We supply and set up disinfection equipment for clinics, schools and offices, one customer's building at a time. We need a mobile UV disinfection robot that treats closed rooms after hours and that our own fitters can set up and repair.

1. Volume: 20 a year, in small batches.
2. Dose: 25 mJ/cm² at 2 m within 5 minutes. Use the germicidal tube that we stock: T8, 1200 mm, 36 W, G13 caps, about 15 W of UV-C.
3. Power: no more than 420 W while treating, for two hours on one charge. Recharge from a 230 V wall outlet within 8 hours.
4. Travel: at least 0.5 m/s, on a taught route or by remote control. It must stop for people, low objects and stairs.
5. Size: within 800 x 500 mm and 1950 mm high; no more than 50 kg.
6. Corridors: turn on the spot in a width of 900 mm.
7. Floors: indoor, with sills of 10 mm and ramps of 1:12.
8. Stability: a push of 50 N at 1 m height, from any side, must not knock it over.
9. People: the operator stays outside the room. The lamps must go out, without relying on software, if the door opens, someone is in the room or the radio link fails. We fit an 868 MHz radio contact to each door.
10. Service: one person changes any tube with hand tools, and can reach the electrics without dismantling the lamps. A stopped or flat robot can be pushed away.
11. Cost: €5,000 to build, with no more than €2,000 of tooling in all.
12. Maker: a small special-machine builder with machining, fabrication, printing and assembly in house, and the usual suppliers of castings, mouldings, sheet metal, extrusions, composites, coatings and circuit boards.

## Design

**How many tubes, and where**

The robot stands in the middle of a room and must light all of it, so the tubes stand upright in a ring round a mast. Eight give 8 × 15 = 120 W of UV-C. Spread over a sphere at 2 m that is 120/(4π × 2²) = 2.4 W/m², or 0.24 mW/cm². If mast and neighbouring tubes swallow half, 25 mJ/cm² takes about 210 s. Six tubes would take 280 s, and run past five minutes once they had lost a tenth of their output.

The power limit stops me going higher. With ballast and inverter losses a tube draws about 45 W. Eight take 360 W, and the electronics about 50 W; ten tubes would need 500 W.

A 25.9 V, 40 Ah lithium-ion pack holds 1036 Wh, which is 2.5 h at 420 W. At 8 A it charges in 5 h plus the final taper.

**Turning in 900 mm**

Two driven wheels turn the robot on the spot if their axle lies under its middle. The base is 700 x 450 and the deck overhangs it by 1 mm, so the corners sweep a circle of 798 mm. With the axle at the rear castors, 289 mm back, the same base would sweep about 1330 mm and jam in the corridor.

Each gearmotor with brake and encoder is 178 mm long, and there are 220 mm between the plates that carry them. They cannot lie end to end. They lie side by side, one ahead of the axle and one behind, and drive the wheels through toothed belts.

**Keeping the drive wheels on the floor**

Two driven wheels and four castors make six contacts. On a rigid chassis, with the axle at the foot of a 1:12 ramp, the front castors stand 20.7 mm up and the drive wheels hang 11.5 mm clear. So each drive wheel shares a rocker with a front castor, and the body rests on two rocker pivots and two rear castors. At that ramp the rocker swings about 3.6° against the body; rubber pads stop it at 4.5°.

The rockers are 5 mm steel plate, laser-cut, with one bend for the castor. Each turns on a 16 mm stainless pin in polymer bushes, which suits a few degrees of slow swing.

**Pulling 45 kg over a sill**

With the centre of mass over the axle, I estimate 225 N on the drive wheels, 120 N on the front castors and 95 N on the rear ones.

- Rear castors, 50 mm, at a 10 mm sill: 95 × 20/15 = 127 N of pull.
- Front castors, 75 mm: 120 × 25.5/27.5 = 111 N.
- Drive wheels, 140 mm: 225 × 0.036 = 8.1 N m, or 4.1 N m each.
- Ramp: 441 × 0.083 = 37 N, plus rolling drag.

The worst is 127/2 × 0.07 = 4.4 N m at a wheel. The drive is rated at 5 N m, with 10 N m peak, and two wheels pull 10/0.07 = 143 N. A 60 W, 3000 rpm motor gives 0.19 N m. Through 20:1 planetary gears and a 2:1 belt it needs 5/40 = 0.125 N m before losses. The wheel turns at 75 rpm, which is 0.55 m/s.

The wheel shaft has its own housing with a 6002 and a 6001 bearing, so the gearbox carries no wheel load. At rated torque the wheel's 113 N and the belt's 157 N, both overhung, put about 113 × 2.4 + 157 × 1.6 = 520 N on the 6002, plus belt pretension; it can stand some 2.8 kN.

**Staying upright when pushed**

The push is 50 N m about the floor. Backwards the body is rigid on its castors and tips at 441 × 0.269 = 119 N m. Sideways, with the castors swung inwards, it tips at about 441 × 0.146 = 64 N m.

Forwards, free rockers would let the body pitch about their pivots once the rear castors lift, at 95 × 0.409 = 39 N m. An arm on each rocker therefore lies between two springs. Four springs of nearly 25 N/mm at 62.5 mm give about 6.7 N m a degree, so the push leans the robot about 2°. A hydraulic absorber on each arm lets it back gently.

The springs have a price. At the ramp foot they take load off the drive wheels and leave about 90 N. Stiffer ones would leave less.

**A body without moulds**

A one-piece moulded shell would look after the curves, but its mould would use up the tooling allowance. The skirt is instead flat panels of 1.5 mm aluminium with two bends each, and printed PETG posts make the corners and steps. The corner posts also hide the presence radars: their wall is 3.7 mm there, about half a wave at 24 GHz in this plastic.

Inside, a 3 mm steel floor plate carries a frame of 20 x 20 slot profile. It is sawn, drilled and screwed, so it needs no welding jig.

**Where the tower meets the base**

The mast is 30 x 30 profile, 1615 mm long, held by four milled feet. The push puts 50 × 0.847 = 42 N m on its root. Over foot screws 100 mm apart that is 420 N. Those screws pass through the deck into a 6 mm plate on the frame, so the deck's rim does not carry the tower. An M8 screw from below clamps mast and deck together when they are lifted off.

The tubes stand between two 3 mm aluminium discs. Acrylic would insulate round the lamp leads and cut cheaply, but ages under UV-C until a tube may fall. The discs are earthed through their brackets and the mast, and a bush lines each lead hole. Polycarbonate holders would age likewise, so holders and bushes are glass-filled PBT in a grade made for UV-C. The lamp leads are insulated with PTFE, and the ties on the mast are stainless steel. The lamp feed's gland and plug and the ties on the deck are still polyamide, which ages in the same light; brass and stainless steel must replace them before release.

**Putting the lamps out**

Two wired channels run through stop button, brake-release switch and radio stop. One cuts the inverter and the drive contactor. The other drops brakes and driver, and runs on through the door relay and four radar relays to the lamp contactor. Either channel alone cuts the power to drives and lamps. But an open door or a person in the room opens only the lamp contactor, and if that welds, only the controller's software shuts the inverter off. A relay wired beside the contactor's coil must open the inverter's remote input as well; it isn't in the model yet. A lidar, a line scanner behind the front arch and four downward sensors guard travel.

Motors, castors, lidar, inverter, contactors and sensors are bought.

**Leads, assembly and tube changes**

Upper lamp leads run down the mast's side slots. Leads to the rockers hang in loops that allow for the swing, and ties on the rails keep cables off the tyres. One plug on the side carries 230 V to the deck. Sheet covers shut in both ends of the ballasts: the right ends carry 230 V, and the lamp leads at the left ends can give a shock too.

The floor plate is fitted out first. The rockers, built on the bench, drop in with their dowels; then come uprights, upper frame, battery, posts and panels, and the deck with its mast. Ballasts with their covers, discs and tubes follow.

Two screws free a tube's upper holder; it leans out and lifts clear. With the plug pulled and sixteen screws out, deck and tower, about 8.8 kg, lift off whole.

**Against the brief**

- Volume: met; no piece needs a mould or die.
- Dose: about 210 s estimated; to be tested.
- Power: about 410 W estimated; to be tested. Running time: met with a new pack, 2.5 h at 420 W; a pack worn to 80% falls just short of two hours, so one that holds less than 840 Wh must be replaced. Charging: met, 5 h plus taper.
- Speed: met, 0.55 m/s. The robot drives forward only. Taught routes and remote control: to be tested with the software.
- Stopping: missed at stairs; to be tested for people and low objects. The front floor sensors look 77 mm ahead of the castors' contact when these trail. Braking at 3 m/s² takes 50 mm, which leaves 0.05 s to react. Just after a turn on the spot they look only about 40 mm ahead, so the controller holds the robot to 0.2 m/s for the first 100 mm; braking then takes 7 mm and leaves 0.16 s. At full speed, 0.05 s is too tight at a stairhead: the front sensors must look further ahead, as far as braking tests on polished floors demand.
- Size: met, 702 x 452 x 1768 mm. Mass: 45 kg estimated, without the cage and contact edge it still needs; to be weighed with them.
- Turning: met, 798 mm.
- Ramp: swing and torque suffice; grip at its foot is to be tested. Sill: torque suffices, but the drive wheels need a friction of 36/60 = 0.6 at the edge; to be tested on polished floors. If they slip, tyres of a grippier rubber must replace the polyurethane.
- Push: met by calculation; 64 N m sideways is the least. That counts on 45 kg, well centred, so it is to be tested.
- People: door, radio link and presence within 6 m are to be tested; door and presence miss the brief if the lamp contactor welds, until the relay beside its coil is built in. Beyond 6 m presence is missed: the radars reach no further, and only the shut door and the operator's radio stop guard there. So a larger room is treated only with more radars wherever the robot's own don't reach, on 868 MHz contacts that drop the door relay; the fitters set them up with the door contacts.
- Service: tube access and lift-off deck met; a switch with its own battery lifts the brakes for pushing, and the drag of the gears is to be tested.
- Cost: not costed; parts and shop hours, with the lamp contactor's relay, the cage and the other additions below, must be priced against €5,000 before release, and any jigs against the €2,000 for tooling. Stock profile, flat sheet, printed posts and bought drives serve it.

Tubes and mast are unguarded, there is no bumper, and the stop button sits low at the rear, so the operator's radio stop is the one at hand height. A removable wire cage must take knocks before the glass does; its shade comes off the dose. The base needs a contact edge and the mast a second stop button, both in the two stop channels, and the button on its own plug so that the tower still lifts off. The button must sit on top of a mast cut down to keep it below 1.7 m, the usual limit for reach, and be pressed downwards, as 64/1.7 = 38 N sideways up there tips the robot.

Still to be worked out are the cage's stiffness against a table edge at full speed, about 7 J, and how it comes off for a tube change; the contact edge's fixing and its depth, which adds twice itself to the turning circle; the lead, plug and socket of the mast's button; and the place and range of the front floor sensors.

The model below has none of these four yet. The pack limit is only a service rule; these four and the lamp contactor's relay must be built in and tried before release.

design.py (build123d, millimetres) builds the pieces and their assembly, and ends with product, the parts list, where each made piece names the folder of its shop programs. Its other words: bodies: what moves as one, the first standing still; joins: how the copies of a body hold; joints: a tree, each at 0 in the pose drawn; stops: copies that meet at the end of a range; couples: gears, screws, belts and cables; followers: pushed along until they touch; rolls: how it runs on the floor; springs: their two ends; cables: drawn only; order: each copy with the way it comes from, and how far; show: about six seconds of the product at work; along: threaded on before the wire is fixed; yearly: how many are made in a year; spec: the ratings, loads, sizes and flows of such a product; drives: what moves each axis. Part 1 of 4:

FILE: design.py
"""Mobile UV-C disinfection robot: a low two-wheel carrier with a ring of eight tubes on a mast.

The mast stands on the z axis, the lidar end is the front (-x), and -y is the left side.
"""
import math

from build123d import *


# ---------------------------------------------------------------- sizes

CLEAR = {3: 3.4, 4: 4.5, 5: 5.5, 6: 6.6, 8: 8.4}  # clearance holes, ISO 273
CLINCH = {3: (4.2, 6.3, 1.5), 4: (5.4, 7.9, 2), 5: (6.4, 8.7, 2), 6: (8.7, 11, 4)}  # self-clinching nuts: hole, body, height
COUNTERSINK = {3: 6.8, 5: 13.4}  # for ISO 10642 heads; the M5 lies sunk, to reach through its slot nut
TAP_DRILL, TAP_ROOM = {5: 4.2, 6: 5, 8: 6.8}, 3
CLINCH_SHANK = 0.9
HEADS = {  # head diameter, head height, key
    "ISO4762": {3: (5.5, 3, 2.5), 4: (7, 4, 3), 5: (8.5, 5, 4), 6: (10, 6, 5)},
    "ISO7380": {3: (5.7, 1.65, 2), 4: (7.6, 2.2, 2.5), 5: (9.5, 2.75, 3), 6: (10.5, 3.3, 4), 8: (14, 4.4, 5)},
    "ISO10642": {3: (6.72, 1.86, 2), 5: (11.2, 3.1, 3)},
    "TAPPING": {2.9: (5.5, 2.4, 2), 3.5: (6.6, 2.9, 2.5)}}
PITCH = {3: 0.5, 4: 0.7, 5: 0.8, 6: 1, 8: 1.25, 12: 1.5, 16: 1.5, 22: 1}
FINE_PITCH, WASHER = 1, {6: (12, 6.4, 1.6), 8: (16, 8.4, 1.6)}  # of sensors and shock absorbers; ISO 7089

# Outline of the base: four lobes, joined to the recessed sides and ends by S-shaped steps
LENGTH, WIDTH, CORNER_R = 700, 450, 48
RECESS, STEP_L, STEP_R = 30, 50, 20
SIDE_L, END_L = 364, 144
SIDE_Y, END_X = WIDTH / 2 - RECESS, LENGTH / 2 - RECESS
CORNER_X, CORNER_Y = LENGTH / 2 - CORNER_R, WIDTH / 2 - CORNER_R
LOBE_SIDE_L = CORNER_X - SIDE_L / 2 - STEP_L
LOBE_END_L = CORNER_Y - END_L / 2 - STEP_L

# Levels
SKIRT_Z, SKIRT_H = 30, 120
DECK_T, DECK_OVERHANG = 3, 1
DECK_Z = SKIRT_Z + SKIRT_H
DECK_TOP = DECK_Z + DECK_T
FLOOR_T, FLOOR_INSET = 3, 1
FLOOR_Z = SKIRT_Z - FLOOR_T

# Skirt panels and the printed posts between them
SHEET_T, SEAM, SCREW_LINE = 1.5, 0.25, 8.5
FLANGE, RELIEF_W, RELIEF_H = 18, 1.5, 4
ARCH_W, ARCH_H = 100, 14
WHEEL_FLANGE, WHEEL_FLANGE_L, SKIRT_SCREW_X = 9, 144, 135  # the lower flange narrows beside the wheel and keeps fingers out
END_SCREW_Y, LOBE_FLANGE = 61, 13  # the lobes' lower flanges leave room for the castors to swivel
POST_WALL, TONGUE_L, TONGUE_GAP, TONGUE_Z = 5, 8, 0.2, 4
BOSS_D, BOSS_IN, BOSS_BLEND, BOSS_ANGLE, POST_PILOT, POST_CLEAR = 9, 6.5, 1.5, 10, 2.8, 4
POST_STUD, POST_SOCKET = (3, 8), (3.8, 6)  # flush studs in the deck, painted over, steady the tops of the posts and the rear panel
RADAR, RADAR_EARS, RADAR_HOLES, RADAR_PILOT = (26, 26, 12), (57, 5), 48, (2.3, 8.5)  # each looks out through a corner post
RADAR_R, RADAR_Z, RADAR_PAD = 38, 86, (30, 60)  # its seat, from the post's axis and foot
RADOME, RADOME_T = (32, 38), 3.7  # the solid wall before its antennas is half a wave thick at 24 GHz

# Frame of 20 x 20 slot 6 profile; profiles are size, mouth, lip, depth, inner width, web, core, corner
PROFILE_20 = (20, 6.2, 1.8, 6, 11, 1.5, 4.2, 1.5)
PROFILE_30 = (30, 8.2, 2.2, 9, 16.5, 2.2, 6.8, 2)
BAR = PROFILE_20[0]
RAIL_L, RAIL_Y, RAIL_TIE_X, TIE_ROOM = 580, 128, (-105, 84), 5
UPRIGHT_X, CROSS_X, CORE_THREAD = (135, 190), 70, 15  # uprights stand ahead of the mast; as far behind it the electronics tray hangs
RAIL_POST_X = 267  # the rails bridge the inverter to a post on each rear castor plate
RAIL_COUNTERBORE = (9, PROFILE_20[3])  # the screw heads bear on the profile's core
MAST_PLATE, MAST_PLATE_HOLE = (160, 246, 6), 24
FRAME_TOP = DECK_Z - MAST_PLATE[2]
RAIL_Z = FRAME_TOP - BAR / 2
UPRIGHT_L = FRAME_TOP - BAR - SKIRT_Z
CROSS_L = 2 * RAIL_Y - BAR
MAST_PLATE_SCREW_Y = CROSS_L / 2 - 5.5  # the slot nuts lie against the rails, which centres the plate

# Rockers: each carries a drive unit and a front castor, and shares their load like a balance beam; heights are from the ground
PIVOT_X, PIVOT_Z, ROCK = -100, 56, 4.5  # takes a 13 mm sill and the foot and crest of a 1:12 ramp
PLATE_T, PLATE_GAP, ROCKER_R = 5, 3, 3
PLATE_Y = RAIL_Y - BAR / 2 - PLATE_GAP - PLATE_T
ROCKER_LOW, ROCKER_TOP, ARM_TOP, ARM_SLOPE_L, ARM_R = 43.7, 110, 92, 23, 10
FLANGE_X, CASTOR_FLANGE, WEB_LOW, WEB_LOW_X = (-304, -208), 62, 76, -236  # the web steps up over the castor's sweep
HEEL_X, HEEL_Z = (-207, -188, -176), 41.2
ROCKERS = {"right": (-1, -92, 44, 8), "left": (1, -45, 93, 30)}  # the motor's side of the axle, the shoulder, and the nose with its radius
STOP_PAD, STOP_PAD_X, STOP_PAD_Y = (12, 3), (-198, 30), 111.5  # rubber pads on the floor plate end the swing
BLOCK, BLOCK_SCREWS, BLOCK_THREAD = (40, 52, 40), (26, 36), 15
DOWEL, DOWEL_HOLE, DOWEL_SLOT = (5, 12), 5.2, 7  # ISO 2338
BUSH_BORE, BUSH_D, BUSH_L, BUSH_FLANGE_D, BUSH_FLANGE_T, BUSH_GRIP = 16, 18, 17, 24, 1, 0.04
PIN_COLLAR_D, SPIGOT_D, SPIGOT_PLAY, JOURNAL_PLAY, PIVOT_END_PLAY = 26, 12, 0.04, 0.08, 0.5
JOURNAL_AT = PLATE_T + PLATE_GAP
JOURNAL_END = JOURNAL_AT + BLOCK[1] + 2 * BUSH_FLANGE_T + PIVOT_END_PLAY
BLOCK_Y = PLATE_Y + JOURNAL_AT + BUSH_FLANGE_T + BLOCK[1] / 2

# Suspension: an arm on each rocker lies between two preloaded springs, which hold the tower upright with 6.7 N m a degree in all.
# Its shock absorber stands half closed on the floor plate, and lets the body down gently after a push or a sill.
SPRING_X, SPRING_Z = -sum(UPRIGHT_X) / 2, 77
SPRING_D, SPRING_WIRE, SPRING_COILS, SPRING_FREE = 20, 2.8, 5, 46  # 25 N/mm
SPRING_ARM, ARM_POCKET, ARM_SCREWS, ARM_THREAD = (25, 54, 15), (20.5, 2), 14, 14
SPRING_SEAT, SEAT_SPIGOT = (22, 2), (14, 6)
ABSORBER, ABSORBER_Y, ABSORBER_STROKE, PLUNGER_D, BUTTON = (12, 58), 157, 12, 3.2, (8, 4)
ARM_Y = PLATE_Y + PLATE_T
SPRING_Z0 = SKIRT_Z + SPRING_SEAT[1]
SPRING_L = SPRING_Z - SPRING_ARM[2] / 2 + ARM_POCKET[1] - SPRING_Z0
SPRING_Z1 = 2 * SPRING_Z - SPRING_Z0 - SPRING_L
ABSORBER_Z = SKIRT_Z + BUTTON[1] + ABSORBER_STROKE / 2

# Drive unit, measured along the axle from the inner face of its rocker
WHEEL_D, WHEEL_W, TRACK = 140, 32, 326
AXLE_Z = WHEEL_D / 2
WHEEL_NOTCH, WHEEL_GAP, PULLEY_NOTCH = 136, 4, 40  # in the floor plate
BELT_PITCH, BELT_W, BELT_BACK, PITCH_LINE = 5, 15, 1.7, 0.57  # HTD 5M, 270 long
MOTOR_TEETH, WHEEL_TEETH, GEAR_RATIO = 20, 40, 20
BELT_CENTRES, MOTOR_ANGLE, BELT_TAKE_UP = 57.8, 7, 4
GEARBOX_D, GEARBOX_L, GEARBOX_PILOT, GEARBOX_PCD = 60, 60, 32, 52  # the planetary gearbox's face
OUTPUT_D, OUTPUT_L, ROTOR_D, ROTOR_SHAFT_D = 14, 35, 30, 8
MOTOR_D, MOTOR_L, BRAKE_D, BRAKE_L, ENCODER_D, ENCODER_L = 57, 70, 52, 30, 40, 18
FIXED_BEARING, FLOATING_BEARING = (15, 32, 9), (12, 28, 8)  # 6002 and 6001
HOUSING_D, HOUSING_PLAY, HOUSING_L, HOUSING_MOUTH = 42, 0.2, 49, 22
HOUSING_FLANGE_D, HOUSING_FLANGE_T, HOUSING_PCD = 66, 6, 54
FLOAT_SEAT_L, FLOAT_ROOM, SEAT_RELIEF, END_PLAY = 13, 2, 0.5, 0.1
SEAT_GRIP, SEAT_PLAY = 0.01, 0.01  # bearing seats, m5 on the shaft and H7 in the housing
CAP_T, CAP_BORE = 2, 28
COLLAR_D, COLLAR_L, SHAFT_TAIL, SHAFT_PLAY, SHAFT_THREAD = 17, 25, 4, 0.03, 14
CLIP_GROOVE_D, CLIP_GROOVE_W = 8, 1.05  # DIN 6799
KEY_W, KEY_L, KEY_SINK, KEY_RISE = 5, 40, 3, 2.3  # DIN 6885
SPACER_D, SPACER_BORE, SPACER_L, PULLEY_W = 20, 15.2, 6, 17
PINION_HUB_D, PINION_HUB_L, PINION_FLANGE_D = 26, 8, 36
HUB_D, HUB_L, HUB_SPIGOT_L, HUB_PLAY = 30, 32, 12, 0.05
HUB_FLANGE_D, HUB_FLANGE_T, HUB_PCD = 62, 12, 48
END_PLATE_D, END_PLATE_T = 24, 5
RIM_D, RIM_WALL, WEB_T = 116, 6, 8
LEAD_IN = 0.5
SHAFT_D = FIXED_BEARING[0]
HOUSING_FACE = PLATE_T + HOUSING_FLANGE_T
FIXED_AT = HOUSING_FACE - FIXED_BEARING[2]
FLOATING_AT = FIXED_AT - COLLAR_L - FLOATING_BEARING[2]
PULLEY_AT = HOUSING_FACE + SPACER_L
HUB_AT = PULLEY_AT + PULLEY_W
HUB_END = HUB_AT + HUB_L
WEB_AT = HUB_END - HUB_SPIGOT_L
WHEEL_AT = TRACK / 2 - WHEEL_W / 2 - PLATE_Y
SHAFT_START, SHAFT_END = FLOATING_AT - SHAFT_TAIL, HUB_END - 1
KEY_AT = PULLEY_AT + 2 + KEY_L / 2
FLOAT_FLOOR = FLOATING_AT - FLOAT_ROOM

# Castors with soft treads: wheel, width, trail, height, plate, hole pitch, ball race. The large ones lead; the drive wheels pull the small ones over a sill
FRONT_CASTOR, FRONT_CASTOR_AT, FRONT_OPENING = (75, 25, 24, 100, 56, 42, 44), (-272, 148), 128
REAR_CASTOR, REAR_CASTOR_AT, REAR_OPENING = (50, 18, 20, 70, 60, 46, 38), (289, 164), 95
FRONT_H, REAR_H, CASTOR_TOP_T = FRONT_CASTOR[3], REAR_CASTOR[3], 2
OPENING_SWING = 3  # a front wheel moves aft as its rocker dips
MOUNT_PILLARS, MOUNT_RIM, MOUNT_T = ((38, 38), (-38, 38), (-24, -51), (38, -38)), 7, 6  # one pillar stands aside for the inverter
PILLAR_D = 12
PILLAR_L = REAR_H - SKIRT_Z
RAIL_POST_L = FRAME_TOP - BAR - REAR_H - MOUNT_T

# Sensors under the skirt
CLIFF_SENSOR, CLIFF_Z, CLIFF_AT = (8, 44), 21, ((-325, 201), (318, 100))  # they look down outside the castors' tracks
SCANNER, SCANNER_X, SCANNER_HOLES, SCANNER_SEAT = (14, 44, 13), -310, 30, 52  # looks out through the arch, for feet and low things

# Battery, electrics and their trays
BATTERY, BATTERY_X, BATTERY_PLAY = (200, 164, 94), -198, 0.5  # 56 upright 21700 cells, 7 in series
BATTERY_SOCKET, HANDLE_X, HANDLE_POCKET, HANDLE = (66, 85), 18, (56, 110, 18), (14, 4)
PAD_L, PAD_T, PAD_SQUEEZE = 152, 3, 1  # foam under the straps
STRAP_CLEAR_H = BATTERY[2] + PAD_T - PAD_SQUEEZE
TRAY_LIP, STRAP_W, STRAP_FOOT, STRAP_X = 12, 20, 16, (-114, -218)
STRAP_HALF = BATTERY[1] / 2 + BATTERY_PLAY + SHEET_T
STRAP_SCREW_Y = STRAP_HALF + 9
BATTERY_TRAY = (BATTERY[0] + 4 * SHEET_T + 2 * BATTERY_PLAY, 2 * (STRAP_HALF + STRAP_FOOT))
INVERTER, INVERTER_X, INVERTER_EARS, INVERTER_HOLES = (158, 260, 67), 175, (120, 280), (104, 270)  # lies across the base
INVERTER_TERMINAL, INVERTER_TERMINAL_AT = (30, 16, 12), (30, 46)
TRAY_SPAN, TRAY_W, TRAY_H, TRAY_SPACER = 158, 276, 8, (10, 5.3, 22)
TRAY_TOP = FRAME_TOP - BAR - TRAY_SPACER[2]
DRIVER, DRIVER_HOLES, DRIVER_PITCH = (30, 110, 70), (16, 122), 18  # stands between the motors
BAY_X, BAY_Y, WALL_SPAN, WALL_H = 156, 159, 152, 110  # splash walls shut the side bays off from tyres and castors
WALL_FLOOR_W, WALL_W, WALL_STEP, BAY_UNIT_X = 34, 50, 8, 130  # the walls reach over the skirt's flange
BAY_Z = SKIRT_Z + SHEET_T
CONTACTOR, CONTACTOR_HOLES, DRIVE_CONTACTOR_AT = (38, 30, 38), 50, (54, 91)
FUSES, FUSE_HOLES, FUSE_WAYS, FUSE_PITCH, FUSE_ROWS = (66, 34, 26), 78, 5, 13, 16
RELEASE_BATTERY, RELEASE_BATTERY_AT = (66, 34, 64), (275, 55)
EAR_T, EAR_L, STUD_H = 2, 12, 4  # mounting ears and terminals of the bought units
EARTH_AT, DECK_EARTH_AT, EARTH_STUD, LUG_T, LUG_L = (207, 186), (57, 150), (4, 10), 1, 12
BOARD, BOARD_R, BOARD_HOLES, BOARD_AT, STANDOFF_H = (100, 100, 1.6), 2, (91, 91), (167, -36), 8
BOARD_Z = TRAY_TOP - SHEET_T + STANDOFF_H
COMPUTER, COMPUTER_HOLES, COMPUTER_AT = (88, 62, 26), (58, 44), (158, 53)
MODULE, MODULE_HOLES, CONVERTER_AT, RECEIVER_AT = (30, 62, 20), 48, (235, -50), (235, 53)
SOCKETS = {  # the controller board's JST plugs: place from its centre, series and ways; only the two brakes' are alike
    "right encoder": (-44, -34, "PH", 4), "right brake": (-44, -22.5, "XH", 2), "driver": (-44, -9, "PH", 6), "left brake": (-44, 4.5, "XH", 2),
    "left encoder": (-44, 17.5, "PH", 5), "drive contactor": (-44, 32, "XH", 3), "supply": (-30, -43, "VH", 2), "inverter": (30, -43, "XH", 5),
    "release": (44, -28.5, "XH", 8), "radio stop": (44, -5.5, "XH", 7), "stop": (44, 16, "VH", 4), "fan": (44, 33, "PH", 2),
    "computer": (-24, 43, "PH", 3), "lamp contactor": (6, 43, "XH", 4), "radars": (25, 43, "PH", 8), "cliff sensors": (-18, 25, "PH", 7)}
SOCKET_H = {"PH": 6, "XH": 7, "VH": 11}
CONTROL_D, CONTROL_Y, CONTROL_Z, RELEASE_Y = 22, 33, SKIRT_Z + 83, -46
CONTROL_HOLE, CONTROL_NOTCH = 22.4, (3.2, 24.1)  # IEC 60947-5-1 panel hole with its keyway
STOP_BLOCK, SWITCH_BLOCK, RELEASE_BLOCK, BARREL_L, CASE_THREAD = (40, 36, 44), (44, 44, 48), (30, 36, 40), 14, 8
FAN, FAN_HOLES, FAN_Z, VENT_W, VENT_PITCH = (40, 40, 10), 32, SKIRT_Z + 31, 3, 5
ANTENNA_Y, ANTENNA_Z = 45, (FAN_Z - 14, FAN_Z + 14)
SOCKET_PLATE, SOCKET_PLATE_X, SOCKET_PLATE_SCREWS = (68, 56, 2), 134, (112, 150)  # hangs on the right rail, so the skirt comes off with nothing on it
SOCKET_Y, SOCKET_Z, SOCKET_PLAY, SOCKET_BACK = SIDE_Y - SHEET_T - 1, 110, 2, 15
FEED_X, FEED_D, CHARGE_X, CHARGE_D = 118, 12, 148, 16  # the sockets for the lamp feed and the charger
SOCKET_RIM, SOCKET_NOSE, PLUG_L, PLUG_TAIL = (3, 3), 8, 26, 26
CONTACT_GRIP = 0.04  # sprung contacts on a plug's nose or a lamp's pin
BATTERY_LEAD_D = 5

# Lidar
LIDAR_X, LIDAR_D, LIDAR_H, LIDAR_SHOWS, LIDAR_HEAD_H, LIDAR_GAP, LIDAR_PLAY = -277, 76, 41, 22, 15, 0.5, 1.5
LIDAR_Z = DECK_TOP + LIDAR_SHOWS - LIDAR_H
LIDAR_PCD, SHELF_W, SHELF_SPAN = 50, 48, 87  # the shelf lies across the rails, and the deck lifts off over the lidar
SHELF_FOOT, SHELF_H = RAIL_Y + BAR / 2 - SHELF_SPAN / 2, FRAME_TOP - LIDAR_Z + 2 * SHEET_T
BUFFER = (20, 6)  # lands on the battery if someone leans on the lidar

# Tower
MAST, MAST_L = PROFILE_30[0], 1615
FOOT_L, FOOT_W, FOOT_T, FOOT_GUSSET, FOOT_FILLET, FOOT_HOLE = 51, 26, 8, 10, 6, 35
FOOT_SCREW_R = MAST / 2 + FOOT_HOLE
FOOT_BORE, DECK_FLOAT = 8, 1.5  # the feet and the deck have play round the mast's screws
KEEPER_D, KEEPER_THREAD = 8, 20  # clamps the mast and its feet onto the deck, also while both are lifted off
LAMPS, LAMP_CIRCLE = 8, 200
LAMP_D, LAMP_L, LAMP_CAP_L, PIN_D, PIN_L, PIN_PITCH = 26, 1199, 10, 2.4, 7, 12.7  # T8 tube, G13 caps
HOLDER_D, HOLDER_RIM_D, HOLDER_H, HOLDER_FLOOR, HOLDER_LEAD_Z = 29, 31, 20, 10, 6
GROMMET_D, GROMMET_L = 9, 2
HOLDER_SCREWS, HOLDER_THREAD, HOLDER_FOOT_W, HOLDER_SEAT_D, HOLDER_RELIEF = ((0, -9), (0, 9)), 8, 10, 8, 0.5
CUP_PLAY, CONTACT_L, LAMP_PLAY, LAMP_TILT = 0.4, 0.5, 2, 1.7  # with its upper holder unscrewed, a lamp leans clear of the disc and lifts out
DISC_D, DISC_T, DISC_PLAY, LEAD_HOLE_D, LEAD_HOLE_R = 232, 3, 0.3, 12.5, 75
DISC_BUSH = (15, 9.5, 4.5)  # flange, bore, length; keeps the lamp leads off the metal
LOWER_DISC_TOP = DECK_TOP + 110
UPPER_DISC_Z = LOWER_DISC_TOP + 2 * HOLDER_FLOOR + LAMP_L + LAMP_PLAY
ANGLE_LEG, ANGLE_T, ANGLE_W, ANGLE_HOLE = 25, 3, 20, 16
BALLAST, BALLAST_COVER_L, BALLAST_HOLES, BALLAST_SHEET = (30, 350, 21), 294, 340, 0.8
BALLAST_X, BALLAST_PITCH, TERMINAL = 92, 32.5, (26, 14, 14)
TERMINAL_WAYS, TERMINAL_PITCH, ENTRY_Z, CORE_D = 7, 3.5, (4.2, 9.7), 2  # two ways for the lamp, two spare, then earth, live and neutral with two entries each
COVER_X, COVER_Y, COVER_GAP, COVER_SCREW_X, COVER_SCREW_Y = (47, 338), (143, 189), 0.5, (84, 205, 310), 180.5  # shuts in the 230 V terminals and their links
LEFT_COVER_X = (73.5, 338)  # its fellow on the left shuts in the terminals of the upper lamp leads
GLAND_AT, GLAND_D, GLAND_H, GLAND_THREAD, LEAD_BUSH = (64, 172), 12, 22, 8, (6.4, 9, 3)
LEAD_D, BUNDLE_D, TIE_TAIL, MAST_TIE_Z = 3.5, 12, 28, (DECK_TOP + 400, DECK_TOP + 1300)

# ---------------------------------------------------------------- patterns

ON_FLOOR = (Align.CENTER, Align.CENTER, Align.MIN)
HANGING = (Align.CENTER, Align.CENTER, Align.MAX)
QUADRANTS = ((-1, -1), (-1, 1), (1, -1), (1, 1))
FLIP = Rot(180, 0, 0)


def corners(pitch_x, pitch_y, centre=(0, 0)):
    return [(centre[0] + sx * pitch_x / 2, centre[1] + sy * pitch_y / 2) for sx, sy in QUADRANTS]


def pair(pitch, centre=(0, 0)):
    return [(centre[0] + s * pitch / 2, centre[1]) for s in (-1, 1)]


def polar(radius, angle):
    return radius * math.cos(math.radians(angle)), radius * math.sin(math.radians(angle))


def bolt_circle(diameter, start=45):
    return [polar(diameter / 2, start + 90 * k) for k in range(4)]


def frame(origin, x_dir, z_dir):
    return Plane(origin, x_dir, z_dir).location


def plan(places, points):
    """Where these points of a piece lie in plan, for each of its places."""
    return [tuple((place * Pos(*point)).position)[:2] for place in places for point in points]


def step_place(origin, along, outward):
    """A step post stands either way up, which gives both hands."""
    up = Vector(*along).cross(Vector(*outward))
    return frame((*origin, SKIRT_Z if up.Z > 0 else DECK_Z), along, up)


# A panel's x runs along the wall and its y inward; a step post's x runs toward the lobe and its y outward
SIDE_PLACES = [Rot(0, 0, a) * Pos(0, -SIDE_Y, SKIRT_Z) for a in (0, 180)]
FRONT_PLACE, REAR_PLACE = [Rot(0, 0, a) * Pos(0, -END_X, SKIRT_Z) for a in (-90, 90)]
LOBE_SIDE_PLACES = [Rot(0, 0, a) * Pos(s * (CORNER_X - LOBE_SIDE_L / 2), -WIDTH / 2, SKIRT_Z) for a in (0, 180) for s in (-1, 1)]
LOBE_END_PLACES = [Rot(0, 0, a) * Pos(s * (CORNER_Y - LOBE_END_L / 2), -LENGTH / 2, SKIRT_Z) for a in (-90, 90) for s in (-1, 1)]
CORNER_PLACES = [Pos(sx * CORNER_X, sy * CORNER_Y, SKIRT_Z) * Rot(0, 0, a) for (sx, sy), a in zip(QUADRANTS, (180, 90, 270, 0))]
STEP_PLACES = [step_place((sx * SIDE_L / 2, sy * SIDE_Y), (sx, 0, 0), (0, sy, 0)) for sx, sy in QUADRANTS]
STEP_PLACES += [step_place((sx * END_X, sy * END_L / 2), (0, sy, 0), (sx, 0, 0)) for sx, sy in QUADRANTS]
CORNER_BOSSES = [polar(CORNER_R - BOSS_IN, a) for a in (BOSS_ANGLE, 90 - BOSS_ANGLE)]
STEP_BOSSES = [(BOSS_IN, -BOSS_IN), (STEP_L - BOSS_IN, RECESS - BOSS_IN)]
POST_SCREWS = plan(CORNER_PLACES, CORNER_BOSSES) + plan(STEP_PLACES, STEP_BOSSES)

MIDDLE_NUT = [(0, SCREW_LINE)]
SKIRT_NUTS, END_NUTS = pair(2 * SKIRT_SCREW_X, (0, SCREW_LINE)), pair(2 * END_SCREW_Y, (0, SCREW_LINE))
PANELS = {  # each panel's places, and the nuts in its upper and its lower flange
    "Side skirt": (SIDE_PLACES[:1], MIDDLE_NUT, SKIRT_NUTS), "Inlet skirt": (SIDE_PLACES[1:], MIDDLE_NUT, SKIRT_NUTS),
    "Front panel": ([FRONT_PLACE], END_NUTS, END_NUTS), "Rear panel": ([REAR_PLACE], [], END_NUTS),
    "Lobe side panel": (LOBE_SIDE_PLACES, MIDDLE_NUT, MIDDLE_NUT), "Lobe end panel": (LOBE_END_PLACES, MIDDLE_NUT, MIDDLE_NUT)}
DECK_SCREWS = [point for places, upper, _ in PANELS.values() for point in plan(places, upper)]
SKIRT_SCREWS = [point for places, _, lower in PANELS.values() for point in plan(places, lower)]
DECK_STUDS = POST_SCREWS + plan([REAR_PLACE], END_NUTS)  # the rear panel's lie under the last ballast
RADAR_SEAT = Rot(0, 0, 45) * frame((RADAR_R, 0, RADAR_Z), (0, 0, 1), (-1, 0, 0))
VENTS = [(k * VENT_PITCH, FAN_Z - SKIRT_Z, length) for k, length in zip(range(-3, 4), (18, 24, 34, 36, 34, 24, 18))]

UPRIGHTS = [(-x, s * RAIL_Y) for x in UPRIGHT_X for s in (-1, 1)]
RAIL_POSTS = [(RAIL_POST_X, s * RAIL_Y) for s in (-1, 1)]
SPRINGS = [(SPRING_X, s * RAIL_Y) for s in (1, -1)]  # right, left
RAIL_HOLES = (*UPRIGHT_X, -SPRING_X, RAIL_POST_X)  # to both sides of its middle, so that one rail serves right and left
CROSSES = (-CROSS_X, CROSS_X)
MAST_PLATE_SCREWS = corners(2 * CROSS_X, 2 * MAST_PLATE_SCREW_Y)
FOOT_SCREWS = bolt_circle(2 * FOOT_SCREW_R, 0)
CASTORS = [(x, s * y) for x, y in (FRONT_CASTOR_AT, REAR_CASTOR_AT) for s in (-1, 1)]  # front left, front right, rear left, rear right
PILLARS = [(REAR_CASTOR_AT[0] + x, s * (REAR_CASTOR_AT[1] + y)) for s in (-1, 1) for x, y in MOUNT_PILLARS]
MOUNT_POST = (RAIL_POST_X - REAR_CASTOR_AT[0], RAIL_Y - REAR_CASTOR_AT[1])
CLIFFS = [(x, s * y) for x, y in CLIFF_AT for s in (-1, 1)]
SCANNER_SCREWS = [(0, s * SCANNER_HOLES / 2) for s in (-1, 1)]
BLOCKS = [Pos(PIVOT_X, s * BLOCK_Y, SKIRT_Z) for s in (1, -1)]  # right, left
DOWELS = [(0, s * BLOCK_SCREWS[1] / 2) for s in (-1, 1)]
STOP_PADS = [(x, s * STOP_PAD_Y) for s in (1, -1) for x in STOP_PAD_X]
MAST_BOLTS = (LOWER_DISC_TOP - DISC_T - ANGLE_HOLE - DECK_TOP, UPPER_DISC_Z + DISC_T + ANGLE_HOLE - DECK_TOP)
SHELF_HOLES = [(0, s * RAIL_Y) for s in (-1, 1)]
SHELF_SCREWS = plan([Pos(LIDAR_X, 0)], SHELF_HOLES)
SOCKET_SCREWS = [(x, RAIL_Y) for x in SOCKET_PLATE_SCREWS]
OUTLETS = ((FEED_X, FEED_D), (CHARGE_X, CHARGE_D))
BALLASTS = [BALLAST_X + k * BALLAST_PITCH for k in range(LAMPS)]
BALLAST_SCREWS = [(x, s * BALLAST_HOLES / 2) for x in BALLASTS for s in (-1, 1)]
STRAP_SCREWS = [(x, s * STRAP_SCREW_Y) for x in STRAP_X for s in (-1, 1)]
COVER_SCREWS = [(x, COVER_SCREW_Y) for x in COVER_SCREW_X]
TERMINAL_Y = (BALLAST_COVER_L + TERMINAL[1]) / 2
LEAD_BUSHES = [(x - 2.5 * TERMINAL_PITCH, TERMINAL_Y + 3) for x in BALLASTS]
COVER_HOLES = ((COVER_SCREWS, CLEAR[3]), (LEAD_BUSHES, LEAD_BUSH[0]), ([GLAND_AT], GLAND_D + 0.3))
LEFT_COVER_SCREWS = [(x, -y) for x, y in COVER_SCREWS]
LEFT_BUSHES = [(x, -TERMINAL_Y - 3) for x in BALLASTS]
COVER_STANDOFFS = COVER_SCREWS + LEFT_COVER_SCREWS
COVER_WALL_END = BALLAST_X - BALLAST[0] / 2 - 1
TRAY_SCREWS = [(x, s * RAIL_Y) for x in UPRIGHT_X for s in (-1, 1)]
RELEASE_PLACE = Pos(*RELEASE_BATTERY_AT) * Rot(0, 0, 90)
UNIT_SCREWS = corners(*DRIVER_HOLES) + pair(CONTACTOR_HOLES, DRIVE_CONTACTOR_AT) + corners(*INVERTER_HOLES, (INVERTER_X, 0))
BAYS = [Pos(BAY_X, s * BAY_Y) * Rot(0, 0, a) for s, a in ((1, 0), (-1, 180))]  # lamp contactor, fuse block
BAY_SCREWS = pair(CONTACTOR_HOLES, (BAY_UNIT_X, BAY_Y)) + pair(FUSE_HOLES, (BAY_UNIT_X, -BAY_Y))
RELEASE_SCREWS = plan([RELEASE_PLACE], pair(FUSE_HOLES))
FLOOR_NUTS = STRAP_SCREWS + UNIT_SCREWS + BAY_SCREWS + RELEASE_SCREWS
STANDOFFS = corners(*BOARD_HOLES, BOARD_AT)
MODULE_SCREWS = [(0, s * MODULE_HOLES / 2) for s in (-1, 1)]
CASE_SCREWS = corners(*COMPUTER_HOLES, COMPUTER_AT) + plan([Pos(*CONVERTER_AT), Pos(*RECEIVER_AT)], MODULE_SCREWS)
MOTOR_AT = polar(BELT_CENTRES, MOTOR_ANGLE)
GEARBOX_SCREWS = [(MOTOR_AT[0] + x, MOTOR_AT[1] + y) for x, y in bolt_circle(GEARBOX_PCD, MOTOR_ANGLE - 90)[:3]]  # the three outside the belt
HOUSING_SCREWS = bolt_circle(HOUSING_PCD)
HOUSING_TAPS = [(x, AXLE_Z + z) for x, z in HOUSING_SCREWS]
CASTOR_TAPS = corners(FRONT_CASTOR[5], FRONT_CASTOR[5], (FRONT_CASTOR_AT[0], FRONT_CASTOR_AT[1] - PLATE_Y))
LAMP_ANGLES = [k * 360 / LAMPS for k in range(LAMPS)]
LAMP_RING = [Rot(0, 0, a) * Pos(LAMP_CIRCLE / 2, 0) for a in LAMP_ANGLES]
DRIVER_TERMINALS = [(0, (2.5 - k) * DRIVER_PITCH) for k in range(6)]
RAIL_SCREWS = [Pos(-BAR / 2, 0, s * x) * Rot(0, -90, 0) for x in RAIL_HOLES for s in (-1, 1)]
CROSS_SCREWS = [Pos(0, -BAR / 2, x) * Rot(90, 0, 0) for x in CROSSES]
FAN_SCREWS = corners(FAN_HOLES, FAN_HOLES, (0, FAN_Z - SKIRT_Z))
GRUB_PLACE = Pos(0, PINION_HUB_D / 2, -1 - PINION_HUB_L / 2) * Rot(-90, 0, 0)
CONTROLS = [(CONTROL_Y, CONTROL_Z - SKIRT_Z), (-CONTROL_Y, CONTROL_Z - SKIRT_Z), (RELEASE_Y, FAN_Z - SKIRT_Z)]  # stop, main switch, brake release
ANTENNAS = [(ANTENNA_Y, z - SKIRT_Z) for z in ANTENNA_Z]


def holes(points, diameter):
    """Round holes in the sketch that is open."""
    with Locations(*points):
        Circle(diameter / 2, mode=Mode.SUBTRACT)


def base_outline(grow):
    run = (STEP_L - RECESS) / 2
    quarter = [(END_X, END_L / 2 + run), (LENGTH / 2, END_L / 2 + run + RECESS), (LENGTH / 2, WIDTH / 2),
               (SIDE_L / 2 + run + RECESS, WIDTH / 2), (SIDE_L / 2 + run, SIDE_Y)]
    half = quarter + [(-x, y) for x, y in reversed(quarter)]
    with BuildSketch() as outline:
        Polygon(*half, *[(-x, -y) for x, y in half], align=None)
        by_reach = outline.vertices().sort_by(lambda v: abs(v.X) + abs(v.Y))
        fillet(by_reach[-4:], CORNER_R)
        fillet([v for v in outline.vertices() if any(v.distance_to(step) < 0.01 for step in by_reach[:-4])], STEP_R)
        offset(amount=grow)
    return outline.sketch


def bent_section(plane, middle, thickness):
    """The section of a bent sheet about its middle line; the inside radius is one thickness."""
    with BuildSketch(plane) as section:
        with BuildLine():
            FilletPolyline(*middle, radius=1.5 * thickness)
        trace(line_width=thickness)
    return section.sketch


def slot_profile(size, mouth, lip, depth, inner, web, core, corner):
    face, slant = size / 2, web / math.sqrt(2)
    flank = [(mouth / 2, face), (mouth / 2, face - lip), (inner / 2, face - lip), (inner / 2, inner / 2 + slant), (face - depth - slant, face - depth)]
    with BuildSketch() as profile:
        RectangleRounded(size, size, corner)
        with PolarLocations(0, 4):
            Polygon(*[(-x, y) for x, y in flank], *reversed(flank), align=None, mode=Mode.SUBTRACT)
        Circle(core / 2, mode=Mode.SUBTRACT)
    return profile.sketch


def half_section(*points):
    """The (radius, z) outline of a turned piece, ready to revolve."""
    with BuildSketch(Plane.XZ) as section:
        Polygon(*points, align=None)
    return section.sketch


# ---------------------------------------------------------------- deck and skirt

def make_deck():
    with BuildPart() as deck:
        with BuildSketch():
            add(base_outline(DECK_OVERHANG))
            holes([(LIDAR_X, 0)], LIDAR_D + 2 * LIDAR_PLAY)
            holes(COVER_STANDOFFS, CLINCH[3][0])
            holes(DECK_STUDS, POST_STUD[0])
            holes(FOOT_SCREWS, 6 + 2 * DECK_FLOAT)
            holes([(0, 0)], CLEAR[KEEPER_D])
            holes(BALLAST_SCREWS, CLINCH[4][0])
            holes([DECK_EARTH_AT], EARTH_STUD[0])
        extrude(amount=DECK_T)
        with Locations(*[(x, y, DECK_T) for x, y in DECK_SCREWS]):
            CounterSinkHole(CLEAR[3] / 2, COUNTERSINK[3] / 2, counter_sink_angle=90)
    return deck.part


def make_floor_plate():
    with BuildPart() as plate:
        with BuildSketch():
            add(base_outline(-FLOOR_INSET))
            with Locations((0, SIDE_Y), (0, -SIDE_Y)):
                RectangleRounded(WHEEL_NOTCH, 2 * (SIDE_Y - (TRACK - WHEEL_W) / 2 + WHEEL_GAP), WHEEL_GAP, mode=Mode.SUBTRACT)
                RectangleRounded(PULLEY_NOTCH, 2 * (SIDE_Y - PLATE_Y), WHEEL_GAP, mode=Mode.SUBTRACT)
            with Locations(*[(-END_X, s * (ARCH_W + SCANNER_SEAT) / 4) for s in (-1, 1)]):
                RectangleRounded(2 * FLANGE, (ARCH_W - SCANNER_SEAT) / 2, WHEEL_GAP, mode=Mode.SUBTRACT)  # air inlets behind the arch
            holes(plan([Pos(SCANNER_X, 0)], SCANNER_SCREWS), CLEAR[3])
            holes(CLIFFS, CLEAR[CLIFF_SENSOR[0]])
            with Locations(*[(x + OPENING_SWING / 2, y) for x, y in CASTORS[:2]]):
                SlotCenterToCenter(OPENING_SWING, FRONT_OPENING, mode=Mode.SUBTRACT)
            holes(CASTORS[2:], REAR_OPENING)
            holes(plan(BLOCKS, corners(*BLOCK_SCREWS)), CLEAR[5])
            holes(plan(BLOCKS, DOWELS[:1]), DOWEL_HOLE)
            with Locations(*plan(BLOCKS, DOWELS[1:])):
                SlotOverall(DOWEL_SLOT, DOWEL_HOLE, rotation=90, mode=Mode.SUBTRACT)
            holes(PILLARS, CLEAR[6])
            holes(UPRIGHTS + SPRINGS, CLEAR[5])
            holes(POST_SCREWS, POST_CLEAR)
            holes(SKIRT_SCREWS, CLEAR[3])
            holes(FLOOR_NUTS, CLINCH[4][0])
            holes([EARTH_AT], EARTH_STUD[0])
        extrude(amount=FLOOR_T)
    return plate.part


def channel_line(lower=FLANGE):
    half = SHEET_T / 2
    return [(lower, half), (half, half), (half, SKIRT_H - half), (FLANGE, SKIRT_H - half)]


def add_channel(name, length, lower_flange=FLANGE):
    """Adds a skirt panel to the part that is open: a web with a flange and its nut holes at top and bottom."""
    extrude(bent_section(Plane.YZ, channel_line(lower_flange), SHEET_T), amount=length / 2 - SEAM, both=True)
    _, upper, lower = PANELS[name]
    with Locations(*[(x, y, SKIRT_H - SHEET_T) for x, y in upper], *lower):
        Cylinder(CLINCH[3][0] / 2, SHEET_T, align=ON_FLOOR, mode=Mode.SUBTRACT)


def make_side_skirt():
    with BuildPart() as skirt:
        add_channel("Side skirt", SIDE_L)
        with BuildSketch(), Locations((0, WHEEL_FLANGE)):
            RectangleRounded(WHEEL_FLANGE_L, FLANGE, 3, align=(Align.CENTER, Align.MIN))
        extrude(amount=SHEET_T, mode=Mode.SUBTRACT)
    return skirt.part


def make_inlet_skirt():
    with BuildPart() as skirt:
        add(make_side_skirt())
        with BuildSketch(Plane.XZ):
            for x, d in OUTLETS:
                with Locations((-x, SOCKET_Z - SKIRT_Z)):
                    Circle(d / 2 + SOCKET_RIM[0] + SOCKET_PLAY)
        extrude(amount=-SHEET_T, mode=Mode.SUBTRACT)
    return skirt.part


def make_lobe_side_panel():
    with BuildPart() as panel:
        add_channel("Lobe side panel", LOBE_SIDE_L, LOBE_FLANGE)
    return panel.part


def make_lobe_end_panel():
    with BuildPart() as panel:
        add_channel("Lobe end panel", LOBE_END_L, LOBE_FLANGE)
    return panel.part


def arch():
    """The notch in the front panel's lower edge; it is square where it crosses the bend."""
    with BuildSketch() as notch:
        with BuildLine():
            Polyline((-ARCH_W / 2, RELIEF_H), (-ARCH_W / 2, -FLANGE), (ARCH_W / 2, -FLANGE), (ARCH_W / 2, RELIEF_H))
            ThreePointArc((ARCH_W / 2, RELIEF_H), (0, ARCH_H), (-ARCH_W / 2, RELIEF_H))
        make_face()
    return notch.sketch


def make_front_panel():
    with BuildPart() as panel:
        add_channel("Front panel", END_L)
        with Locations((0, 0, SKIRT_H)):  # the upper flange is left out at the lidar; the web runs on between two reliefs
            Box(ARCH_W, 2 * FLANGE, 2 * RELIEF_H, mode=Mode.SUBTRACT)
            Box(ARCH_W - 2 * RELIEF_W, SHEET_T, RELIEF_H, align=(Align.CENTER, Align.MIN, Align.MAX))
        extrude(Plane.XZ * arch(), amount=FLANGE, both=True, mode=Mode.SUBTRACT)
    return panel.part


def rear_openings():
    """Stop button, main switch, brake release, antennas, and the fan's screws and vents"""
    with BuildSketch() as openings:
        with Locations(*CONTROLS):
            Circle(CONTROL_HOLE / 2)
            Rectangle(CONTROL_NOTCH[0], CONTROL_NOTCH[1] - CONTROL_HOLE / 2, align=(Align.CENTER, Align.MIN))
        with Locations(*ANTENNAS):
            Circle(CLEAR[6] / 2)
        with Locations(*FAN_SCREWS):
            Circle(CLEAR[3] / 2)
        for x, z, length in VENTS:
            with Locations((x, z)):
                SlotOverall(length, VENT_W, rotation=90)
    return openings.sketch


def make_rear_panel():
    with BuildPart() as panel:
        add_channel("Rear panel", END_L)
        extrude(Plane.XZ * rear_openings(), amount=SHEET_T, both=True, mode=Mode.SUBTRACT)
        with Locations(*[(x, y, SKIRT_H) for x, y in END_NUTS]):
            Cylinder(POST_SOCKET[0] / 2, SHEET_T, align=HANGING, mode=Mode.SUBTRACT)
    return panel.part


def add_tongue(origin, along, inward):
    """Adds the strip that backs a panel's edge, between its flanges; its ends slope so that it prints without support."""
    root = Vector(*origin, 0) + Vector(*inward) * (SHEET_T + TONGUE_GAP)
    with BuildSketch(Plane(root, along, Vector(*along).cross(Vector(0, 0, 1)))) as side:
        Polygon((0, TONGUE_Z), (TONGUE_L, TONGUE_Z + TONGUE_L), (TONGUE_L, SKIRT_H - TONGUE_Z - TONGUE_L), (0, SKIRT_H - TONGUE_Z), align=None)
    extrude(side.sketch, amount=POST_WALL - SHEET_T - TONGUE_GAP, dir=inward)


def post_bore():
    """A pilot for the screw from below, with a socket for the deck's stud at either end."""
    pilot, socket_r, depth = POST_PILOT / 2, POST_SOCKET[0] / 2, POST_SOCKET[1]
    lower = [(0, 0), (socket_r + LEAD_IN, 0), (socket_r, LEAD_IN), (socket_r, depth), (pilot, depth + socket_r - pilot)]
    with BuildPart() as bore:
        revolve(half_section(*lower, *[(r, SKIRT_H - z) for r, z in reversed(lower)]))
    return bore.part


def radar_room():
    """The air between a radar and its post's wall; its roof slopes so that it prints without support."""
    half, reach = RADOME[1] / 2, CORNER_R - RADAR_R
    with BuildPart() as room:
        with BuildSketch(Plane.XZ.rotated((0, 0, 45))):
            Polygon((0, RADAR_Z - half), (CORNER_R, RADAR_Z - half), (CORNER_R, RADAR_Z + half - reach), (0, RADAR_Z + half + RADAR_R), align=None)
        extrude(amount=RADOME[0] / 2, both=True)
        Cylinder(CORNER_R - RADOME_T, SKIRT_H, align=ON_FLOOR, mode=Mode.INTERSECT)
    return room.part


def make_corner_post():
    room = radar_room()
    bore, wall, low, high = post_bore(), CORNER_R - POST_WALL, RADAR_Z - RADAR_PAD[1] / 2, RADAR_Z + RADAR_PAD[1] / 2
    with BuildPart() as post:
        with BuildSketch() as section:
            Circle(CORNER_R)
            Circle(CORNER_R - POST_WALL, mode=Mode.SUBTRACT)
            Rectangle(CORNER_R, CORNER_R, align=(Align.MIN, Align.MIN), mode=Mode.INTERSECT)
            with Locations(*CORNER_BOSSES):
                Circle(BOSS_D / 2)
            fillet([v for v in section.vertices() if math.isclose(math.hypot(v.X, v.Y), CORNER_R - POST_WALL) and min(v.X, v.Y) > 1], BOSS_BLEND)
        extrude(amount=SKIRT_H)
        with Locations(*CORNER_BOSSES):
            add(bore, mode=Mode.SUBTRACT)
        add_tongue((CORNER_R, 0), (0, -1, 0), (-1, 0, 0))
        add_tongue((0, CORNER_R), (-1, 0, 0), (0, -1, 0))
        with BuildSketch(Plane.XZ.rotated((0, 0, 45))):
            Polygon((RADAR_R, low), (wall, low - wall + RADAR_R), (wall, high), (RADAR_R, high), align=None)  # the radar's seat, sloped to print
        extrude(amount=RADAR_PAD[0] / 2, both=True)
        add(room, mode=Mode.SUBTRACT)
        with Locations(*[RADAR_SEAT * Pos(*point) for point in pair(RADAR_HOLES)]):
            Cylinder(RADAR_PILOT[0] / 2, RADAR_PILOT[1], align=HANGING, mode=Mode.SUBTRACT)
    return post.part

def make_step_post():
    run, shift, bore = (STEP_L - RECESS) / 2, POST_WALL * math.tan(math.radians(22.5)), post_bore()
    outer = [(0, 0), (run, 0), (STEP_L - run, RECESS), (STEP_L, RECESS)]
    inner = [(0, -POST_WALL), (run + shift, -POST_WALL), (STEP_L - run + shift, RECESS - POST_WALL), (STEP_L, RECESS - POST_WALL)]
    with BuildPart() as post:
        with BuildSketch() as section:
            Polygon(*inner, *reversed(outer), align=None)
            for point, radius in ((outer[1], STEP_R), (outer[2], STEP_R), (inner[1], STEP_R + POST_WALL), (inner[2], STEP_R - POST_WALL)):
                fillet(section.vertices().sort_by_distance(point)[0], radius)
            with Locations(*STEP_BOSSES):
                Circle(BOSS_D / 2)
        extrude(amount=SKIRT_H)
        with Locations(*STEP_BOSSES):
            add(bore, mode=Mode.SUBTRACT)
        add_tongue(outer[0], (-1, 0, 0), (0, -1, 0))
        add_tongue(outer[-1], (1, 0, 0), (0, -1, 0))
    return post.part


# ---------------------------------------------------------------- frame

def tapped_bar(length):
    with BuildPart() as bar:
        extrude(slot_profile(*PROFILE_20), amount=length / 2, both=True)
        with Locations(Pos(0, 0, length / 2), FLIP * Pos(0, 0, length / 2)):
            Cylinder(5 / 2, CORE_THREAD, align=HANGING, mode=Mode.SUBTRACT)
    return bar.part


def make_upright():
    return tapped_bar(UPRIGHT_L)


def make_rail_post():
    return tapped_bar(RAIL_POST_L)


def make_cross_member():
    return tapped_bar(CROSS_L)


def make_rail():
    with BuildPart() as rail:
        extrude(slot_profile(*PROFILE_20), amount=RAIL_L / 2, both=True)
        with Locations(*RAIL_SCREWS, *CROSS_SCREWS):
            CounterBoreHole(CLEAR[5] / 2, RAIL_COUNTERBORE[0] / 2, RAIL_COUNTERBORE[1], BAR)
    return rail.part


def make_mast_plate():
    length, width, thickness = MAST_PLATE
    with BuildPart() as plate:
        with BuildSketch():
            RectangleRounded(length, width, thickness)
            holes(FOOT_SCREWS, CLINCH[6][0])
            holes([(0, 0)], MAST_PLATE_HOLE)
        extrude(amount=thickness)
        with Locations(*[(x, y, thickness) for x, y in MAST_PLATE_SCREWS]):
            CounterSinkHole(CLEAR[5] / 2, COUNTERSINK[5] / 2, counter_sink_angle=90)
    return plate.part


# ---------------------------------------------------------------- rockers and their pivots

def rocker_line(hand=1, low=ROCKER_LOW):
    """From the castor flange's tip down the web; hand is the way along y that is outward."""
    half = PLATE_T / 2
    return [(hand * (FRONT_CASTOR_AT[1] + CASTOR_FLANGE / 2 - PLATE_Y), FRONT_H + half), (hand * half, FRONT_H + half), (hand * half, low)]


def rocker_blank(side):
    """As cut and bent, with the flange toward +y and the origin on the ground under the axle."""
    way, shoulder, nose, nose_r = ROCKERS[side]
    (tip, root), bend = FLANGE_X, FRONT_H - PLATE_T
    heel = [(WEB_LOW_X, WEB_LOW), (HEEL_X[0], HEEL_Z), (HEEL_X[1], HEEL_Z), (HEEL_X[2], ROCKER_LOW)]
    end = [(nose, ROCKER_LOW), (nose, ROCKER_TOP)]
    back = [(shoulder, ROCKER_TOP), (shoulder - ARM_SLOPE_L, ARM_TOP)]
    with BuildPart() as blank:
        with BuildSketch(Plane.XZ) as outline:
            Polygon((tip, WEB_LOW), *heel, *end, *back, (root, ARM_TOP), (root, bend), (tip, bend), align=None)
            for points, radius in ((back + heel[:1], ARM_R), (end, nose_r), (heel[1:2], ROCKER_R), ([(root, ARM_TOP)], ROCKER_R - 1)):
                fillet([outline.vertices().sort_by_distance(point)[0] for point in points], radius)
            holes(pair(ARM_SCREWS, (SPRING_X, SPRING_Z)), CLEAR[5])
            holes([(0, AXLE_Z)], HOUSING_D)
            for points, width in (([MOTOR_AT], GEARBOX_PILOT + 0.5), (GEARBOX_SCREWS, CLEAR[5])):
                with Locations(*[(way * x, AXLE_Z + z) for x, z in points]):
                    SlotCenterToCenter(BELT_TAKE_UP, width, rotation=way * MOTOR_ANGLE, mode=Mode.SUBTRACT)
        extrude(amount=-PLATE_T)
        extrude(bent_section(Plane.YZ.offset(tip), rocker_line(low=WEB_LOW + ROCKER_R), PLATE_T), amount=root - tip, dir=(1, 0, 0))
        fillet(blank.edges().filter_by(Axis.Z).group_by(Axis.Y)[-1] + blank.edges().filter_by(Axis.Y).group_by(Axis.X)[0].sort_by(Axis.Z)[:1], ROCKER_R)
    return blank.part


def drilled_rocker(side):
    with BuildPart() as rocker:
        add(rocker_blank(side))
        with BuildSketch(Plane.XZ):
            with Locations((PIVOT_X, PIVOT_Z)):
                Circle(SPIGOT_D / 2)
            with Locations(*HOUSING_TAPS):
                Circle(5 / 2)
        extrude(amount=-PLATE_T, mode=Mode.SUBTRACT)
        with Locations(*CASTOR_TAPS):
            Hole(5 / 2)
    return rocker.part


def make_right_rocker():
    return drilled_rocker("right")


def make_left_rocker():
    with BuildPart() as rocker:
        mirror(drilled_rocker("left"), Plane.XZ)
    return rocker.part


def pin_outside():
    spigot, collar, journal, c = (SPIGOT_D - SPIGOT_PLAY) / 2, PIN_COLLAR_D / 2, (BUSH_BORE - JOURNAL_PLAY) / 2, LEAD_IN
    return [(spigot - c, c), (spigot, 2 * c), (spigot, PLATE_T), (collar, PLATE_T), (collar, JOURNAL_AT), (journal, JOURNAL_AT),
            (journal, JOURNAL_END - c), (journal - c, JOURNAL_END)]


def make_pivot_pin():
    """Its spigot ends short of the rocker's inner face, so that the end plate draws the collar tight."""
    with BuildPart() as pin:
        revolve(half_section((0, LEAD_IN), *pin_outside(), (0, JOURNAL_END)))
        with Locations((0, 0, LEAD_IN), (0, 0, JOURNAL_END)):
            Hole(6 / 2, SHAFT_THREAD)
            Hole(TAP_DRILL[6] / 2, SHAFT_THREAD + TAP_ROOM)
    return pin.part


def make_pivot_block():
    with BuildPart() as block:
        Box(*BLOCK, align=ON_FLOOR)
        with Locations(Pos(0, 0, PIVOT_Z - SKIRT_Z) * Rot(90, 0, 0)):
            Hole(BUSH_D / 2)
        chamfer(block.edges().filter_by(GeomType.CIRCLE), LEAD_IN)
        with Locations(*corners(*BLOCK_SCREWS)):
            Hole(5 / 2, BLOCK_THREAD)
            Hole(TAP_DRILL[5] / 2, BLOCK_THREAD + TAP_ROOM)
        with Locations(*DOWELS):
            Hole(DOWEL[0] / 2, DOWEL[1])
    return block.part


def make_spring_arm():
    """Its end face lies on the rocker's web, and y points outward."""
    width, length, height = SPRING_ARM
    with BuildPart() as arm:
        Box(width, length, height, align=(Align.CENTER, Align.MIN, Align.CENTER))
        with Locations(*[Pos(0, RAIL_Y - ARM_Y) * side * Pos(0, 0, height / 2) for side in (Pos(), FLIP)]):
            Cylinder(ARM_POCKET[0] / 2, ARM_POCKET[1], align=HANGING, mode=Mode.SUBTRACT)
        with Locations((0, ABSORBER_Y - ARM_Y)):
            Hole(ABSORBER[0] / 2)
        with Locations(*[Pos(*point) * Rot(90, 0, 0) for point in pair(ARM_SCREWS)]):
            Hole(5 / 2, ARM_THREAD)
            Hole(TAP_DRILL[5] / 2, ARM_THREAD + TAP_ROOM)
    return arm.part


def seat_outside():
    (flange, low), spigot, top = (SPRING_SEAT[0] / 2, SPRING_SEAT[1]), SEAT_SPIGOT[0] / 2, SPRING_SEAT[1] + SEAT_SPIGOT[1]
    return [(flange, 0), (flange, low), (spigot, low), (spigot, top - 2 * LEAD_IN), (spigot - 2 * LEAD_IN, top)]


def make_spring_seat():
    with BuildPart() as seat:
        revolve(half_section((0, 0), *seat_outside(), (0, seat_outside()[-1][1])))
        Hole(5 / 2)
    return seat.part


def make_rocker_spring():
    return tube(SPRING_D, SPRING_D - 2 * SPRING_WIRE, SPRING_L)


# ---------------------------------------------------------------- drive unit

def housing_outside():
    body, flange, start, c = (HOUSING_D - HOUSING_PLAY) / 2, HOUSING_FLANGE_D / 2, HOUSING_FACE - HOUSING_L, LEAD_IN
    return [(body - c, start), (body, start + c), (body, PLATE_T), (flange, PLATE_T), (flange, HOUSING_FACE - c), (flange - c, HOUSING_FACE)]


def housing_inside():
    fixed, floating, c = (FIXED_BEARING[1] + SEAT_PLAY) / 2, (FLOATING_BEARING[1] + SEAT_PLAY) / 2, LEAD_IN
    seat_end = FLOAT_FLOOR + FLOAT_SEAT_L
    return [(fixed + c, HOUSING_FACE), (fixed, HOUSING_FACE - c), (fixed, FIXED_AT - END_PLAY), (floating + SEAT_RELIEF, FIXED_AT - END_PLAY),
            (floating + SEAT_RELIEF, seat_end + 1), (floating, seat_end), (floating, FLOAT_FLOOR), (HOUSING_MOUTH / 2, FLOAT_FLOOR),
            (HOUSING_MOUTH / 2, HOUSING_FACE - HOUSING_L)]


def make_bearing_housing():
    with BuildPart() as housing:
        revolve(half_section(*housing_outside(), *housing_inside()))
        with Locations(*[(x, y, HOUSING_FACE) for x, y in HOUSING_SCREWS]):
            Hole(CLEAR[5] / 2, HOUSING_FLANGE_T)
    return housing.part


def make_bearing_cap():
    with BuildPart() as cap:
        with BuildSketch():
            Circle(HOUSING_FLANGE_D / 2)
            holes([(0, 0)], CAP_BORE)
            holes(HOUSING_SCREWS, CLEAR[5])
        extrude(amount=CAP_T)
    return cap.part


def shaft_outside():
    tail, collar, seat, end, c = (FLOATING_BEARING[0] + SEAT_GRIP) / 2, COLLAR_D / 2, (SHAFT_D + SEAT_GRIP) / 2, (SHAFT_D - SHAFT_PLAY) / 2, LEAD_IN
    return [(tail - c, SHAFT_START), (tail, SHAFT_START + c), (tail, FIXED_AT - COLLAR_L), (collar, FIXED_AT - COLLAR_L), (collar, FIXED_AT),
            (seat, FIXED_AT), (seat, HOUSING_FACE), (end, HOUSING_FACE), (end, SHAFT_END - c), (end - c, SHAFT_END)]


def make_wheel_shaft():
    with BuildPart() as shaft:
        revolve(half_section((0, SHAFT_START), *shaft_outside(), (0, SHAFT_END)))
        with BuildSketch(Plane.XY.offset(FLOATING_AT)):
            Circle(COLLAR_D / 2)
            holes([(0, 0)], CLIP_GROOVE_D)
        extrude(amount=-CLIP_GROOVE_W, mode=Mode.SUBTRACT)
        with BuildSketch(Plane.YZ.offset(SHAFT_D / 2)):
            with Locations((0, KEY_AT)):
                SlotOverall(KEY_L, KEY_W, rotation=90)
        extrude(amount=-KEY_SINK, mode=Mode.SUBTRACT)
        with Locations((0, 0, SHAFT_END)):
            Hole(6 / 2, SHAFT_THREAD)
            Hole(TAP_DRILL[6] / 2, SHAFT_THREAD + TAP_ROOM)
    return shaft.part


def tube(outside, bore, length):
    with BuildPart() as part:
        with BuildSketch():
            Circle(outside / 2)
            holes([(0, 0)], bore)
        extrude(amount=length)
    return part.part


def make_shaft_spacer():
    return tube(SPACER_D, SPACER_BORE, SPACER_L)


def make_hub_end_plate():
    return tube(END_PLATE_D, CLEAR[6], END_PLATE_T)


def keyed_bore(diameter):
    with BuildSketch() as bore:
        Circle(diameter / 2)
        Rectangle(diameter / 2 + KEY_RISE, KEY_W, align=(Align.MIN, Align.CENTER))
    return bore.sketch


def hub_outside():
    body, flange, spigot, face, c = HUB_D / 2, HUB_FLANGE_D / 2, (HUB_D - HUB_PLAY) / 2, HUB_L - HUB_SPIGOT_L, LEAD_IN
    return [(body - c, 0), (body, c), (body, face - HUB_FLANGE_T), (flange, face - HUB_FLANGE_T), (flange, face - c), (flange - c, face),
            (spigot, face), (spigot, HUB_L - c), (spigot - c, HUB_L)]


def make_wheel_hub():
    bore, c = SHAFT_D / 2, LEAD_IN
    with BuildPart() as hub:
        revolve(half_section(*hub_outside(), (bore + c, HUB_L), (bore, HUB_L - c), (bore, c), (bore + c, 0)))
        extrude(keyed_bore(SHAFT_D), amount=HUB_L, mode=Mode.SUBTRACT)
        with Locations(*bolt_circle(HUB_PCD)):
            Hole(6 / 2)
    return hub.part


# ---------------------------------------------------------------- rear castor mounts

def make_castor_plate():
    """The right one; turned over, it is the left."""
    with BuildPart() as plate:
        with BuildSketch():
            Polygon(*MOUNT_PILLARS, align=None)
            offset(amount=MOUNT_RIM)
            holes(MOUNT_PILLARS, 6)
            holes(corners(REAR_CASTOR[5], REAR_CASTOR[5]), 5)
            holes([MOUNT_POST], CLEAR[5])
        extrude(amount=MOUNT_T)
    return plate.part


def make_castor_pillar():
    return tube(PILLAR_D, CLEAR[6], PILLAR_L)
